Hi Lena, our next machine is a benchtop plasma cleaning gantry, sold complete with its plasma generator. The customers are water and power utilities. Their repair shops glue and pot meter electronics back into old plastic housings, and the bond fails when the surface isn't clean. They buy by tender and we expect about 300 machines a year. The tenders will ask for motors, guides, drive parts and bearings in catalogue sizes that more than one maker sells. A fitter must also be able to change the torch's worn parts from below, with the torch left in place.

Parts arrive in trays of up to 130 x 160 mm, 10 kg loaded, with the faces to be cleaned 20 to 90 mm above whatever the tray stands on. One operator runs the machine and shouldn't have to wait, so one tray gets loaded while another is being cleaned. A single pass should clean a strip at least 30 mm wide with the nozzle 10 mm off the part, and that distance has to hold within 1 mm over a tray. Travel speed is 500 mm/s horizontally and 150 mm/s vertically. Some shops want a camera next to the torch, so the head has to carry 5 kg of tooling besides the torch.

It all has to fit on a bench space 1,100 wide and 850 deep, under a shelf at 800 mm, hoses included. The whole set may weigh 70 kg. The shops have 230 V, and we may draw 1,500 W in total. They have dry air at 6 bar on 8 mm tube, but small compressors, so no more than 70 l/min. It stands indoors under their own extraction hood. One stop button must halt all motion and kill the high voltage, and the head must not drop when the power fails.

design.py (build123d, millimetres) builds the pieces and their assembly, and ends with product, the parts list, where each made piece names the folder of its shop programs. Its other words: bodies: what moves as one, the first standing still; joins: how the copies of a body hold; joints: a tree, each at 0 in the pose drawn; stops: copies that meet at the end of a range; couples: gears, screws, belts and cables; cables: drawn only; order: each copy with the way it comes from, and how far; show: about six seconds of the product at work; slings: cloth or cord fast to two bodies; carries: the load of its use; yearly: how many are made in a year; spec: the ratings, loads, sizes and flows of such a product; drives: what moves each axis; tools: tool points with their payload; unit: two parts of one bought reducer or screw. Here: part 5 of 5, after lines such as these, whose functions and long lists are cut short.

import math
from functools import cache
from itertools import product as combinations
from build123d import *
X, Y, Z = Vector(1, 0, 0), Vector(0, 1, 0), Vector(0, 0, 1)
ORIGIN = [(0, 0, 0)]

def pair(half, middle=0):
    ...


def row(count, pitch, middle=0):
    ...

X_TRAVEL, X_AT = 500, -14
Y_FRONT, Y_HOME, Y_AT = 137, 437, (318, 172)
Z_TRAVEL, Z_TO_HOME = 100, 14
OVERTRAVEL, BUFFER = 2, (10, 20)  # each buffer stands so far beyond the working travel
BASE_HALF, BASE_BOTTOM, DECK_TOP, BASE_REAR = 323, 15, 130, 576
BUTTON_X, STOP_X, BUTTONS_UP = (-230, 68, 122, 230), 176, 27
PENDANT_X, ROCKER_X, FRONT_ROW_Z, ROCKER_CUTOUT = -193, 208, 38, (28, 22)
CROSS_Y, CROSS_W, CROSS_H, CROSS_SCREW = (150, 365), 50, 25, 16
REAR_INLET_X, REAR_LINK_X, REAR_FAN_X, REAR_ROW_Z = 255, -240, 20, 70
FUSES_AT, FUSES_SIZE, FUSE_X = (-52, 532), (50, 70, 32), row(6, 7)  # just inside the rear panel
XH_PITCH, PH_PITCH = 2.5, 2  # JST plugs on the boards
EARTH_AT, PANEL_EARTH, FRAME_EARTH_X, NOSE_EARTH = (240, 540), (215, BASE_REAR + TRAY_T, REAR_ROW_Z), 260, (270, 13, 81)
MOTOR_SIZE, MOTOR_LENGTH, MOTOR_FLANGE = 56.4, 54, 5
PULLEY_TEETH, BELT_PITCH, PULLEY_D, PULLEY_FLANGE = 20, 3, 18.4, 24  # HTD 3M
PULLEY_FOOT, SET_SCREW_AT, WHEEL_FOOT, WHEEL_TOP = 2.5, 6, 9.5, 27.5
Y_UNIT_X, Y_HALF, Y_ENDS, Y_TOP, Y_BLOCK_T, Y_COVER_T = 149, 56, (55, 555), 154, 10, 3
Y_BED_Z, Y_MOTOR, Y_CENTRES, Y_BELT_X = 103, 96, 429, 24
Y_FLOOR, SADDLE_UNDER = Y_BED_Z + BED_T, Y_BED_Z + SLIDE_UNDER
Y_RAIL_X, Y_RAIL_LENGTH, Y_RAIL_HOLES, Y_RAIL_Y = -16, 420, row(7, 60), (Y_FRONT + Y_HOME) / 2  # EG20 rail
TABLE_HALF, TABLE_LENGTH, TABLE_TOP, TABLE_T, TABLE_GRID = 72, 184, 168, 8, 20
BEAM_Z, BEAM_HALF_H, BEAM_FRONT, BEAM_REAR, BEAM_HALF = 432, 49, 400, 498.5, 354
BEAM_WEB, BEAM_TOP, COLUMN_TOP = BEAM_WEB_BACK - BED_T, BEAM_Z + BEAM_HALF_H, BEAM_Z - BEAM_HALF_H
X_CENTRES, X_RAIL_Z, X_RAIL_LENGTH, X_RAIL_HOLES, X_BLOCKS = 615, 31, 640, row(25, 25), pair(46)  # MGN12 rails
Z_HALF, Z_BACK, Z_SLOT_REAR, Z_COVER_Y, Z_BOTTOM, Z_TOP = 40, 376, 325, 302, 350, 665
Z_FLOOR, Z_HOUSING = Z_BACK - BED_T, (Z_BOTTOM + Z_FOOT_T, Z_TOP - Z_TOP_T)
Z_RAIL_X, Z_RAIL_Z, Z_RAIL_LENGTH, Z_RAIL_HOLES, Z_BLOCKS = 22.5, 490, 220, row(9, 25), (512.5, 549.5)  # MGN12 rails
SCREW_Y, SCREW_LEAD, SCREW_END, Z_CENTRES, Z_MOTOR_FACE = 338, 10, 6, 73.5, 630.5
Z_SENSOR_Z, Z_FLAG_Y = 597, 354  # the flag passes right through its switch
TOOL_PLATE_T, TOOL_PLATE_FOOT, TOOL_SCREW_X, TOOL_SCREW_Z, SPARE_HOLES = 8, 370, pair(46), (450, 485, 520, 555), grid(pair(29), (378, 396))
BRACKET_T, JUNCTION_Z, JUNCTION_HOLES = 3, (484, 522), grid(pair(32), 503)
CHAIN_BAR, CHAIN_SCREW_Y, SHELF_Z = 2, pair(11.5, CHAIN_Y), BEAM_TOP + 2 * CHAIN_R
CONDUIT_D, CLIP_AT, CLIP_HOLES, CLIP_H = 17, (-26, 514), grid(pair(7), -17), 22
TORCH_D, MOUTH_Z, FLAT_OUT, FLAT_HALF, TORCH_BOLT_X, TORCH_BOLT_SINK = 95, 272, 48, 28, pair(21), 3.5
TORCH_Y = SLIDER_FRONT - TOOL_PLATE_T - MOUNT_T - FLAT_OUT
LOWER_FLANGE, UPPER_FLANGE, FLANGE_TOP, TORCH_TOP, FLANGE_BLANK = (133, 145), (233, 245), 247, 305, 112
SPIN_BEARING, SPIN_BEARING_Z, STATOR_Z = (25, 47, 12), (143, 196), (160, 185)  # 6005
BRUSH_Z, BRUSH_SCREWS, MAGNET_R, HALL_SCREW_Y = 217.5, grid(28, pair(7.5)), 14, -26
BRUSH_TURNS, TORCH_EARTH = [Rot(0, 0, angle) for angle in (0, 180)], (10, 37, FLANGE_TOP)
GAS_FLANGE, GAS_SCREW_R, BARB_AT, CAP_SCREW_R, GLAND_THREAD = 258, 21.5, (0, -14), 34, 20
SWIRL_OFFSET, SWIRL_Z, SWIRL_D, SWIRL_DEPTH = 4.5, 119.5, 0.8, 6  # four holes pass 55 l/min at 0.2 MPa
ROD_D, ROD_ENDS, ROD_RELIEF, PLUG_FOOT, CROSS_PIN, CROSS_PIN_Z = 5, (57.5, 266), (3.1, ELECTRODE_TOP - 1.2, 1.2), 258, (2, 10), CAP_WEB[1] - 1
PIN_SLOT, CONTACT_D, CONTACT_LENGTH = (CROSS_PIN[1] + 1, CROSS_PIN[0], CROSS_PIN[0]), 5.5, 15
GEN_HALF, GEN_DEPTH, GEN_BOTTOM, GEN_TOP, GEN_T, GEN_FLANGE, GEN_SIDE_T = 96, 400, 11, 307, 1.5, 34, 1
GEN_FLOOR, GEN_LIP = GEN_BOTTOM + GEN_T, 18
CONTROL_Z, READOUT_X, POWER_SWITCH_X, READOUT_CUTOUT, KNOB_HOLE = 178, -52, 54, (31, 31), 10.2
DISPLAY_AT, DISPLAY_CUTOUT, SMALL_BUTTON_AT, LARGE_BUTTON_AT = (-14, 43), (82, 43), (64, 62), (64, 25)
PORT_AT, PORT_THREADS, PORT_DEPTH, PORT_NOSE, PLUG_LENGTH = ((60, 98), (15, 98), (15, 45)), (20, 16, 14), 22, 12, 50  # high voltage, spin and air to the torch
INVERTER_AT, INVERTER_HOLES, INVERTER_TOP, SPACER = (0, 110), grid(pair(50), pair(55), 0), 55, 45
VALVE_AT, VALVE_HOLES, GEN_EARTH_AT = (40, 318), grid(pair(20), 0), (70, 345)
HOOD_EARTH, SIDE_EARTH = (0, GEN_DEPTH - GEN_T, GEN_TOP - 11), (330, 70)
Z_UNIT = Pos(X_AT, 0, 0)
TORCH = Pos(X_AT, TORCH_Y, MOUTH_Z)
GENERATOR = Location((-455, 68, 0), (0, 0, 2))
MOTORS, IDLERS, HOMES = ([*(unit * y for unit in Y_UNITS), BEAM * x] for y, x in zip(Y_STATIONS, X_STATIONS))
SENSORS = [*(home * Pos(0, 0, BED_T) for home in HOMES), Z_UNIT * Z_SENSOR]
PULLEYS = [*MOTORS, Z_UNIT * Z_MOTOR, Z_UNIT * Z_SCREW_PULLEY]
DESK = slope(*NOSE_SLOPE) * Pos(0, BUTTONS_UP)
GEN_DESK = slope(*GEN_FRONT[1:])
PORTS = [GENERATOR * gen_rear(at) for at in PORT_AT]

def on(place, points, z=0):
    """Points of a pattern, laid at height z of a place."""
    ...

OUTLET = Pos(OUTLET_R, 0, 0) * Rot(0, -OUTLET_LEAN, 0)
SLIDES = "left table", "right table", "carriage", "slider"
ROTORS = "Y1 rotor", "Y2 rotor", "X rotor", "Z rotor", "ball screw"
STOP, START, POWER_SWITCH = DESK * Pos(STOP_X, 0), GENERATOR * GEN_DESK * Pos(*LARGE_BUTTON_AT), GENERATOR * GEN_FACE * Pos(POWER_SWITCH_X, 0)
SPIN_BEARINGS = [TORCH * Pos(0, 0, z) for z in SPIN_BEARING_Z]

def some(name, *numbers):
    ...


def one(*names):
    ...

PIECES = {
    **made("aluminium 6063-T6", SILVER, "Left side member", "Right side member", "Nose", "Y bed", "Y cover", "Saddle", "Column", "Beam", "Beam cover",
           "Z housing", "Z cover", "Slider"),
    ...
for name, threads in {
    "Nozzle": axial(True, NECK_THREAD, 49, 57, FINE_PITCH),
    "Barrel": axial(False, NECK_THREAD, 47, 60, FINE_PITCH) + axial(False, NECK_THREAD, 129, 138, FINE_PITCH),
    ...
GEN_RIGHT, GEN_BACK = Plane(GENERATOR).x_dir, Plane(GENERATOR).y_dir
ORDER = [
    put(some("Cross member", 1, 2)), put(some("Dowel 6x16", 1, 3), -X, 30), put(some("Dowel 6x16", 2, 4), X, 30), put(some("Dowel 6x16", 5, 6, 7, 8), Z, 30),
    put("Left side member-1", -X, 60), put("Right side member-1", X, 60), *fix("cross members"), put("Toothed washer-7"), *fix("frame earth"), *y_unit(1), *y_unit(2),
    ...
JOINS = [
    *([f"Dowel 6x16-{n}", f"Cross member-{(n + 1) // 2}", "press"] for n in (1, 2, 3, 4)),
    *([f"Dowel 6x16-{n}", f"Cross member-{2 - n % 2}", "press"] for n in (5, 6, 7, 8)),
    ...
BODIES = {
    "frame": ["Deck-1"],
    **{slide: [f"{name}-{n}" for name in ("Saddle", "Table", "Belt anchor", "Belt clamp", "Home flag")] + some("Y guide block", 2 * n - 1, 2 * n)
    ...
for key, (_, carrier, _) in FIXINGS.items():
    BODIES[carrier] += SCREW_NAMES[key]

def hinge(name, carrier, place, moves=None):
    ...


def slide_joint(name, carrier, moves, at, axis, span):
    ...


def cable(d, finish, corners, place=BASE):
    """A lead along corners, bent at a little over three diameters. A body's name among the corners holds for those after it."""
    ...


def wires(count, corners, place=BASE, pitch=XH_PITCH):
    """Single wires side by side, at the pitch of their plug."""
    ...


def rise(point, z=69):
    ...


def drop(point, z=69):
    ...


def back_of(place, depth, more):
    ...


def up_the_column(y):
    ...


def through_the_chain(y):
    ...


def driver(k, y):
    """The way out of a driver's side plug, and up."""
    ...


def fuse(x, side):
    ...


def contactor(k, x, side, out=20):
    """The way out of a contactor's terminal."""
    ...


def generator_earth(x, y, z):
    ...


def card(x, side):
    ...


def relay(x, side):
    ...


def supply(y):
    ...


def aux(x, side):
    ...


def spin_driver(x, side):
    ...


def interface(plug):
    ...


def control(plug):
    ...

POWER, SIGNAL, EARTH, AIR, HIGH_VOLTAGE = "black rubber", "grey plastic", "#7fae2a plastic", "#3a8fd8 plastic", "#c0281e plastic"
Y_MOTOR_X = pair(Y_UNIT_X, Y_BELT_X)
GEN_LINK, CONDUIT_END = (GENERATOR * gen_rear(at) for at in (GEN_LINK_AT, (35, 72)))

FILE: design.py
# Gantry rails: 230 V 2 A from the fused inlet through the rocker switch to the supply; 24 V 14.6 A by 2.5 mm2 to the fuse block, and from there
#   5 A to each of safety contacts 1 and 2 (two drivers each, 0.75 mm2), 1 A to contact 3 (brake, plasma relay and contactor coils, 0.6 A),
#   and 1 A each to the safety relay, the motion controller and the interface board. Contact 4 switches the 0 V of the contactor coils.
# X, Z, Y1 and Y2 motors, 3 A: drivers 1 to 4 (4.2 A) by 4 x 0.75 mm2; X through the left column, Z on through the drag chain and the junction box.
# Z brake, 0.3 A, and Z home switch: interface board, by the second cable of the chain. Other home switches, buttons and fan: interface board.
# Stop button: two NC contacts to the safety relay. Its contacts 3 and 4 open at once: the brake falls in, plasma enable opens and the generator's
#   two contactors drop. The interface board sees contact 3 open and has the motion controller ramp down; contacts 1 and 2 cut the drivers 0.5 s later.
#   The contactors' poles lie in series, and cut live and neutral of the inverter and the run signal of the spin driver, which then brakes.
#   The same signal holds a delay relay on the control board, which cuts the spin driver's supply 1 s later.
# Reset: the second contact of push button 2 closes the safety relay's reset loop, in series with the NC mirror contacts of both contactors.
# Link, DE-9: 1 and 2 plasma enable, 4 and 5 contactor coils, 7 and 8 mirror contacts. While it is unplugged the torch is dead.
# Earth: from each inlet to a stud beside it; on by wires to tray, supply, frame and nose, and to the generator's hood, both sides and transformer,
#   and through the spin plug to the torch's upper flange. Studs and screws sit on bare metal under toothed washers. Both 24 V rails have their 0 V earthed.
# Air, 0.2 MPa: filter regulator, valve, bulkhead, conduit, gas cap, gas tube (round the liner), swirl ring, nozzle; the pressure switch sits on the valve's outlet.
# Generator rails: 230 V 5 A from its fused inlet through the power switch to the auxiliary supply, and through the contactors to the inverter,
#   which the control board caps at 750 W; 24 V 4 A to
#   the control board, and through its delay relay to the spin driver; up to 10 kV at 25 kHz from the transformer to the electrode by a coaxial 20 kV lead.
#   The arc returns by nozzle, slip ring, two brushes and that lead's earthed screen, which parts it from the 24 V leads and ends at the torch's gland.
# Spin motor, 2 A, and Hall sensor: spin driver, through the spin plug and the conduit. Valve, fan, display, pressure switch, knob and buttons: control board.
CABLES = [
    # The conduit is corrugated, slides in its clip as Z moves, and carries the torch's leads and air tube to their plugs behind the generator
    {"d": CONDUIT_D, "finish": "#9b9ca3 plastic", "through": [
        ["slider", [X_AT, TORCH_Y, MOUTH_Z + TORCH_TOP + 8], [0, 0, 1]], ["slider", [X_AT, TORCH_Y, MOUTH_Z + TORCH_TOP + 20], [0, 0, 1]],
        ["slider", [X_AT - 2, 258, 648], [-0.05, 0.7, 0.7]], ["carriage", [X_AT - 8, 355, 691], [-0.1, 1, 0.03]],
        ["carriage", [X_AT - 20, 480, 652], [-0.1, 0.7, -0.7]], ["carriage", [X_AT + CLIP_AT[0], CLIP_AT[1], SHELF_Z + CLIP_H], [0, 0, -1]],
        ["carriage", [X_AT + CLIP_AT[0], CLIP_AT[1], SHELF_Z - 20], [0, 0, -1]], ["frame", [42, 604, 190], [0, 0.05, -1]],
        ["frame", [28, 612, 100], [-0.3, 0.1, -1]], ["frame", [-110, 650, 10], [-1, 0.3, 0]], ["frame", [-350, 720, 40], [-1, 0, 0.25]],
        ["frame", on(CONDUIT_END, ORIGIN, 170)[0], list(-GEN_BACK)], ["frame", on(CONDUIT_END, ORIGIN, 150)[0], list(-GEN_BACK)]]},
    *(cable(d, finish, [*on(CONDUIT_END, [at], 155), *on(CONDUIT_END, [at], 135), *on(port, ORIGIN, 70), *on(port, ORIGIN, end)])
      for port, (d, finish, at, end) in zip(PORTS, ((6, POWER, (-3.5, 1), PLUG_LENGTH), (5, SIGNAL, (2, 3), PLUG_LENGTH), (6, AIR, (1.5, -3), 0)))),
    # Base and bridge
    cable(6, POWER, [(262, 542, 70), (262, 525, 70), (262, 480, 60), (262, 120, 60), (214, 75, 38), (214, 40, 38)]),
    cable(6, POWER, [(202, 40, 38), (202, 90, 38), (100, 160, 38), (0, 185, 62), *drop(supply(-46), 62)]),
    cable(3, EARTH, [(251, 542, 62), (251, 525, 62), (219, 525, 70), (219, 573, 70)]),
    cable(3, EARTH, [(215, 573, 66), (215, 552, 66), (236, 540, 42), (236, 540, 19)]),
    cable(3, EARTH, [(215, 573, 74), (215, 540, 74), (235, 500, 105), (FRAME_EARTH_X, 420, 105), (FRAME_EARTH_X, CROSS_Y[1] + 3, 104.6)]),
    cable(3, EARTH, [(211, 573, 70), (211, 400, 74), (270, 110, 74), (270, 50, 81), (270, 15, 81)]),
    cable(3, EARTH, [*rise((240, 536, 19), 38), (105, 520, 38), (105, 340, 60), *drop(supply(-30), 60)]),
    cable(3, EARTH, rise(supply(-22), 60) + drop(supply(2), 60)),
    *(cable(4, POWER, rise(supply(y)) + drop(fuse(x, 1))) for x, y in ((-10, 14), (10, 34))),
    *(cable(3, POWER, rise(fuse(x, -1)) + drop(load)) for x, load in zip(FUSE_X, [card(42, -1), *(relay(x, 1) for x in row(4, 4, -10)), interface("24 V")])),
    cable(4, POWER, rise(relay(-14, -1)) + drop(interface("stop"))),
    *(cable(4, POWER, rise(relay(-5 + 6 * k, -1)) + driver(k, 38)[::-1]) for k in range(4)),
    *(cable(4, SIGNAL, rise(card(-40 + 16 * k, -1)) + driver(k, -28)[::-1]) for k in range(4)),
    cable(5, SIGNAL, rise(card(27, -1)) + drop(interface("card"))),
    *(wire for k, x in enumerate(BUTTON_X) for wire in wires(2, back_of(DESK * Pos(x, 0), 26, 26) + [(x, 140, 69)] + drop(interface(f"button {k}")))),
    cable(3, SIGNAL, back_of(DESK * Pos(BUTTON_X[1], 3.5), 26, 28) + drop(relay(3, 1))),  # reset
    cable(4, SIGNAL, [*back_of(STOP, 34, 18), (135, 56, 69), *drop(relay(9, 1))]),
    cable(4, SIGNAL, [(PENDANT_X, 26, 38), (PENDANT_X, 60, 38), (PENDANT_X, 110, 69), *drop(card(-40, 1))]),
    cable(3, SIGNAL, [*rise(interface("plasma")), (-110, 500, 69), (REAR_LINK_X + 3, 548, 70), (REAR_LINK_X + 3, 568, 70)]),
    cable(4, SIGNAL, [*rise(relay(15, 1)), (REAR_LINK_X - 3, 544, 70), (REAR_LINK_X - 3, 568, 70)]),  # contactor coils and mirror contacts
    cable(2.5, POWER, [*rise(interface("fan")), (59, 530, 69), (59, 551, 69)]),
    *(cable(5, POWER, [*driver(k, 22), (x, 150, 69), (x, Y_MOTOR + MOTOR_SIZE / 2, 69)]) for k, x in zip((2, 3), Y_MOTOR_X)),
    *(cable(3, SIGNAL, rise(on(sensor, ORIGIN)[0]) + drop(interface(plug))) for sensor, plug in zip(SENSORS, ("Y1 home", "Y2 home"))),
    cable(5, POWER, [*driver(0, 22), *up_the_column(461.5), (-346, 461.5, 400), (-X_CENTRES / 2 - MOTOR_SIZE / 2, 461.5, 425)]),
    cable(3, SIGNAL, [*rise(interface("X home")), *up_the_column(475), (-346, 475, 397), (-273, 475, 397), (-273, 475, BEAM_Z), (-273, BEAM_WEB, BEAM_Z)]),
    cable(5, POWER, [*driver(1, 22), *up_the_column(466.5), *through_the_chain(466.5)]),
    cable(4, SIGNAL, [*rise(interface("Z")), *up_the_column(471.3), *through_the_chain(471.3)]),
    cable(5, POWER, ["carriage", (24, 398, 505), (24, 422, 505), (34, 422, 535), (34, 422, 580), (MOTOR_SIZE / 2, 422, 596)], Z_UNIT),
    cable(3, POWER, ["carriage", (36, Z_BACK + 5, JUNCTION_Z[0] + 2), (36, Z_BACK + 5, 330), (12, Z_BACK + 5, 330), (12, 359, 330)], Z_UNIT),  # brake
    cable(3, SIGNAL, ["carriage", (3, Z_BACK + 2, 501), (3, 362, 501), (5, 364, Z_SENSOR_Z - 3)], Z_UNIT),
    cable(5, SIGNAL, [(REAR_LINK_X, BASE_REAR + 9, REAR_ROW_Z), (REAR_LINK_X, 630, REAR_ROW_Z), *on(GEN_LINK, ORIGIN, 65), *on(GEN_LINK, ORIGIN, 7)]),
    # Torch
    cable(4, HIGH_VOLTAGE, ["slider", (0, 0.5, 313), (0, 0, PLUG_FOOT + CONTACT_LENGTH)], TORCH),
    cable(6, AIR, ["slider", (0, -4.6, 313), (0, -4.6, 294), (*BARB_AT, 281), (*BARB_AT, GAS_FLANGE + 10)], TORCH),
    cable(4, POWER, ["slider", (0, 5, 313), (0, 5, 289), (0, 31.5, 268), (0, 31.5, STATOR_Z[1])], TORCH),
    cable(2, POWER, ["slider", (4.5, 3, 313), (4.5, 3, 287), (2, 28, 266), (2, 28, 227), (16, 22, 221), (26, 11, 221)], TORCH),  # screen to brushes
    cable(2, POWER, ["slider", (26, -11, BRUSH_Z), (20, -24, BRUSH_Z), (-20, -24, BRUSH_Z), (-26, -11, BRUSH_Z)], TORCH),
    cable(3, EARTH, ["slider", (5, 0, 313), (5, 0, 291), *drop((TORCH_EARTH[0], TORCH_EARTH[1] - 4, FLANGE_TOP + 1), 275)], TORCH),
    cable(1.5, SIGNAL, ["slider", (-4.5, 3, 313), (-4.5, 3, 287), (-2, 28, 266), (-2, 28, 225), (-22, 14, 226), (-22, -12, 227), (-4, -20, 228.5)], TORCH),
    # Generator
    cable(6, POWER, [(68, 364, 52), (68, 340, 52), (84, 320, 200), (POWER_SWITCH_X - 5, 90, 178), (POWER_SWITCH_X - 5, 36, 178)], GENERATOR),
    cable(5, POWER, [(POWER_SWITCH_X, 36, 173), (POWER_SWITCH_X, 70, 173), *contactor(1, -8, 1, 40)[::-1]], GENERATOR),
    *(cable(d, finish, contactor(1, x, -1) + contactor(0, x, 1)[::-1], GENERATOR) for d, finish, x in ((5, POWER, -8), (4, POWER, 6), (2, SIGNAL, 15))),
    cable(5, POWER, [*contactor(0, -8, -1), (-86, 300, 95), (-86, 56, 95), *drop((-50, 56, GEN_FLOOR + INVERTER_TOP), 95)], GENERATOR),
    *(cable(3, SIGNAL, [(x, 390, 70), (x, 360, 70), (0, 320, z), *contactor(k, 15, side)[::-1]], GENERATOR) for k, (x, z, side) in enumerate(((11, 86, -1), (15, 199, 1)))),
    cable(4, POWER, [(POWER_SWITCH_X + 5, 36, 180), *drop(aux(0, -1), 180)], GENERATOR),
    cable(3, EARTH, [*generator_earth(4, 0, 35), (74, 364, 35)], GENERATOR),
    cable(3, EARTH, [*generator_earth(3, 3, 40), (88, 350, 80), (88, 350, 250), (0, 350, 292), (0, 395, 292)], GENERATOR),
    *(cable(3, EARTH, [*generator_earth(3 * side, -3, 40), *((side * x, SIDE_EARTH[0], SIDE_EARTH[1] - 4) for x in (74, GEN_HALF - 2))], GENERATOR) for side in (-1, 1)),
    cable(3, EARTH, [*generator_earth(-3, 3, 75), (18, 355, 95), (18, 378, 95)], GENERATOR),
    cable(3, EARTH, [*generator_earth(-4, 0, 38), (0, 340, 38), (0, 300, 45), (-10, 274, 45)], GENERATOR),
    cable(3, EARTH, generator_earth(0, -4, 105) + drop(aux(18, 1), 105), GENERATOR),
    cable(5, POWER, [*rise((-30, 169, 81.5), 132), *drop((-30, 215, 98.5), 132)], GENERATOR),
    cable(6, POWER, [*rise((-30, 270, 122.5), 155), (20, 330, 120), (60, 352, 98), (60, 378, 98)], GENERATOR),
    cable(4, POWER, rise(aux(-10, 1), 140) + drop(control("24 V"), 140), GENERATOR),
    cable(4, POWER, rise(aux(10, 1), 199) + contactor(1, 6, 1, 30)[::-1], GENERATOR),
    cable(4, POWER, [*contactor(0, 6, -1, 28.5), spin_driver(0, -1)], GENERATOR),
    cable(4, POWER, [*rise(spin_driver(20, 1), 98), (13, 345, 98), (13, 378, 98)], GENERATOR),
    cable(1.5, SIGNAL, [*rise(spin_driver(14, 1), 102), (15, 348, 102), (15, 378, 102)], GENERATOR),  # Hall sensor
    cable(4, SIGNAL, [*rise(control("gates"), 135), *drop((30, 169, 81.5), 135)], GENERATOR),
    cable(3, SIGNAL, [*rise(control("link"), 160), (28, 290, 160), (24, 305, 80), (19, 360, 70), (19, 390, 70)], GENERATOR),
    cable(4, POWER, [*rise(control("spin"), 165), (-75, 250, 165), *drop(spin_driver(-18, -1), 165)], GENERATOR),
    cable(3, POWER, rise(control("valve"), 150) + drop((*VALVE_AT, GEN_FLOOR + 60), 150), GENERATOR),
    cable(2.5, POWER, [*rise(control("fan"), 165), (74, 340, 165), (74, 373.5, 165)], GENERATOR),
    cable(3, SIGNAL, [(READOUT_X, 28, 170), (READOUT_X, 45, 170), *drop(control("pressure"), 170)], GENERATOR),
    *wires(3, [(0, 24, CONTROL_Z), (0, 50, CONTROL_Z), *drop(control("knob"), 150)], GENERATOR, PH_PITCH),
    *(wire for count, at, depth, plug in ((3, DISPLAY_AT, 20, "display"), (2, SMALL_BUTTON_AT, 26, "mode"), (2, LARGE_BUTTON_AT, 26, "start"))
      for wire in wires(count, back_of(GEN_DESK * Pos(*at), depth, 25) + drop(control(plug), 150), GENERATOR)),
    cable(6, AIR, [(-12, 430, 236), (40, 430, 236), (40, 362, 236), (40, 362, 27.5), (40, 337, 27.5)], GENERATOR),
    cable(4, AIR, [(26, 299, 27.5), (8, 299, 27.5), (8, 299, 200), (READOUT_X, 120, 200), (READOUT_X, 60, 184), (READOUT_X, 28, 184)], GENERATOR),
    cable(6, AIR, [(54, 299, 27.5), (80, 299, 27.5), (80, 299, 90), (10, 310, 90), (15, 345, 45), (15, 390, 45)], GENERATOR),
]

BELT_AXES = ("Y1", 1, "Y belt-1"), ("Y2", 2, "Y belt-2"), ("X", 3, "X belt-1")
LEFT_PASS, RIGHT_PASS, DOWN = -Y_UNIT_X - X_AT, Y_UNIT_X - X_AT, Z_TO_HOME - Z_TRAVEL
X_RANGE, Z_RANGE = list(pair(X_TRAVEL / 2 + OVERTRAVEL, -X_AT)), [DOWN - OVERTRAVEL, Z_TO_HOME + OVERTRAVEL]
Y_ENDS_OF_TRAVEL = Y_FRONT - OVERTRAVEL, Y_HOME + OVERTRAVEL

product = {
    "name": "Benchtop plasma cleaning gantry with two shuttle tables",
    "yearly": 300,
    "pieces": PIECES,
    "bodies": BODIES,
    "joins": JOINS,
    "joints": [
        *(slide_joint(f"Y{n}", "frame", SLIDES[n - 1], [x + Y_RAIL_X, y, Y_FLOOR + 12], Y, [end - y for end in Y_ENDS_OF_TRAVEL]) for n, x, y in zip((1, 2), pair(Y_UNIT_X), Y_AT)),
        slide_joint("X", "frame", "carriage", [X_AT, BEAM_WEB - 5, BEAM_Z], X, X_RANGE),
        slide_joint("Z", "carriage", "slider", [X_AT, Z_FLOOR - 5, sum(Z_BLOCKS) / 2], Z, Z_RANGE),
        hinge("spin", "slider", SPIN_BEARINGS[0], "nozzle"),
        *(hinge(rotor, carrier, place) for rotor, carrier, place in zip(ROTORS, ["frame"] * 3 + ["carriage"] * 2, PULLEYS)),
        *(hinge(f"{axis} idler", "frame", IDLERS[n - 1] * Pos(0, 0, WHEEL_FOOT)) for axis, n, _ in BELT_AXES),
    ],
    "stops": [
        *({"joint": f"Y{n}", "at": end - y, "between": [f"Saddle-{n}", f"Y buffer-{2 * n - k}"]} for n, y in zip((1, 2), Y_AT) for k, end in enumerate(Y_ENDS_OF_TRAVEL[::-1])),
        *({"joint": "X", "at": end, "between": ["X carriage-1", f"Buffer-{n}"]} for n, end in enumerate(X_RANGE, 1)),
        *({"joint": "Z", "at": end, "between": ["Slider-1", f"Z buffer-{n}"]} for n, end in enumerate(Z_RANGE, 1)),
    ],
    "couples": [
        *({"follows": f"{axis} rotor", "drive": axis, "ratio": (1 if axis == "X" else -1) * 360 / (PULLEY_TEETH * BELT_PITCH),
           "between": [f"Pulley-{n}", f"Belt anchor-{n}"], "belt": belt} for axis, n, belt in BELT_AXES),
        *({"follows": f"{axis} idler", "drive": f"{axis} rotor", "between": [f"Idler-{n}", f"Pulley-{n}"], "belt": belt} for axis, n, belt in BELT_AXES),
        {"follows": "ball screw", "drive": "Z", "ratio": -360 / SCREW_LEAD, "between": ["Ball screw-1", "Ball nut-1"], "unit": True},
        {"follows": "Z rotor", "drive": "ball screw", "between": ["Pulley-4", "Driven pulley-1"], "belt": "Z belt-1"},
    ],
    # A stepper gives 0.7 N m at 500 rpm and 1.2 at rest on a pulley of 9.55 radius, and 0.45 N m at 900 rpm on the screw.
    "drives": [
        *({"joint": axis, "by": [f"Stepper-{n}", f"Stepper rotor-{n}"], "rated": 70, "peak": 120, "speed": 500} for axis, n, _ in BELT_AXES),
        {"joint": "Z", "by": one("Z stepper", "Z stepper rotor"), "rated": 250, "peak": 650, "speed": 150, "brake": True},
        {"joint": "spin", "by": one("Spin stator", "Spin rotor"), "rated": 0.1, "peak": 0.3, "speed": 15000},
    ],
    "tools": [{"on": "Nozzle-1", "at": [X_AT, TORCH_Y, MOUTH_Z], "payload_kg": 0},
              {"on": "Tool plate-1", "at": [X_AT, TORCH_Y, TOOL_PLATE_FOOT], "payload_kg": 5},
              *({"on": f"Table-{n}", "at": [x, y, TABLE_TOP], "payload_kg": 10} for n, x, y in zip((1, 2), pair(Y_UNIT_X), Y_AT))],
    "carries": [{"on": [table], "newtons": 100} for table in some("Table", 1, 2)],
    "slings": [["Drag chain-1", "frame", "carriage"]],  # thirty hinged links that roll over as X moves, screwed to beam and carriage
    "cables": CABLES,
    "order": ORDER,
    "show": [
        {"move": {"X": LEFT_PASS - 30, "Y1": 10, "Y2": -35, "spin": -360}, "seconds": 0.7},
        {"move": {"Z": DOWN, "spin": -900}, "seconds": 0.6},
        {"move": {"Y1": -135, "spin": -1620}, "seconds": 0.8},
        {"move": {"X": LEFT_PASS + 15, "spin": -1890}, "seconds": 0.3},
        {"move": {"Y1": 15, "Y2": 160, "spin": -2610}, "seconds": 0.8},
        {"move": {"X": RIGHT_PASS - 20, "Z": -30, "Y1": -180, "spin": -3420}, "seconds": 0.9},
        {"move": {"Z": DOWN, "spin": -3780}, "seconds": 0.4},
        {"move": {"Y2": 10, "spin": -4500}, "seconds": 0.8},
        {"move": {"X": RIGHT_PASS + 25, "spin": -4770}, "seconds": 0.3},
        {"move": {"Y2": 160, "spin": -5490}, "seconds": 0.8},
        {"move": {"X": 0, "Z": 0, "Y1": 0, "Y2": 0, "spin": -6120}, "seconds": 0.9},
    ],
    "spec": {"grams": 62000, "volts": 230, "watts": 1500,
             "flows": [{"of": "air", "bar": 2, "in": on(TORCH, [BARB_AT], GAS_FLANGE + 10)[0], "out": on(TORCH * OUTLET, ORIGIN, 2)[0], "bore": SWIRL_D}]},
}
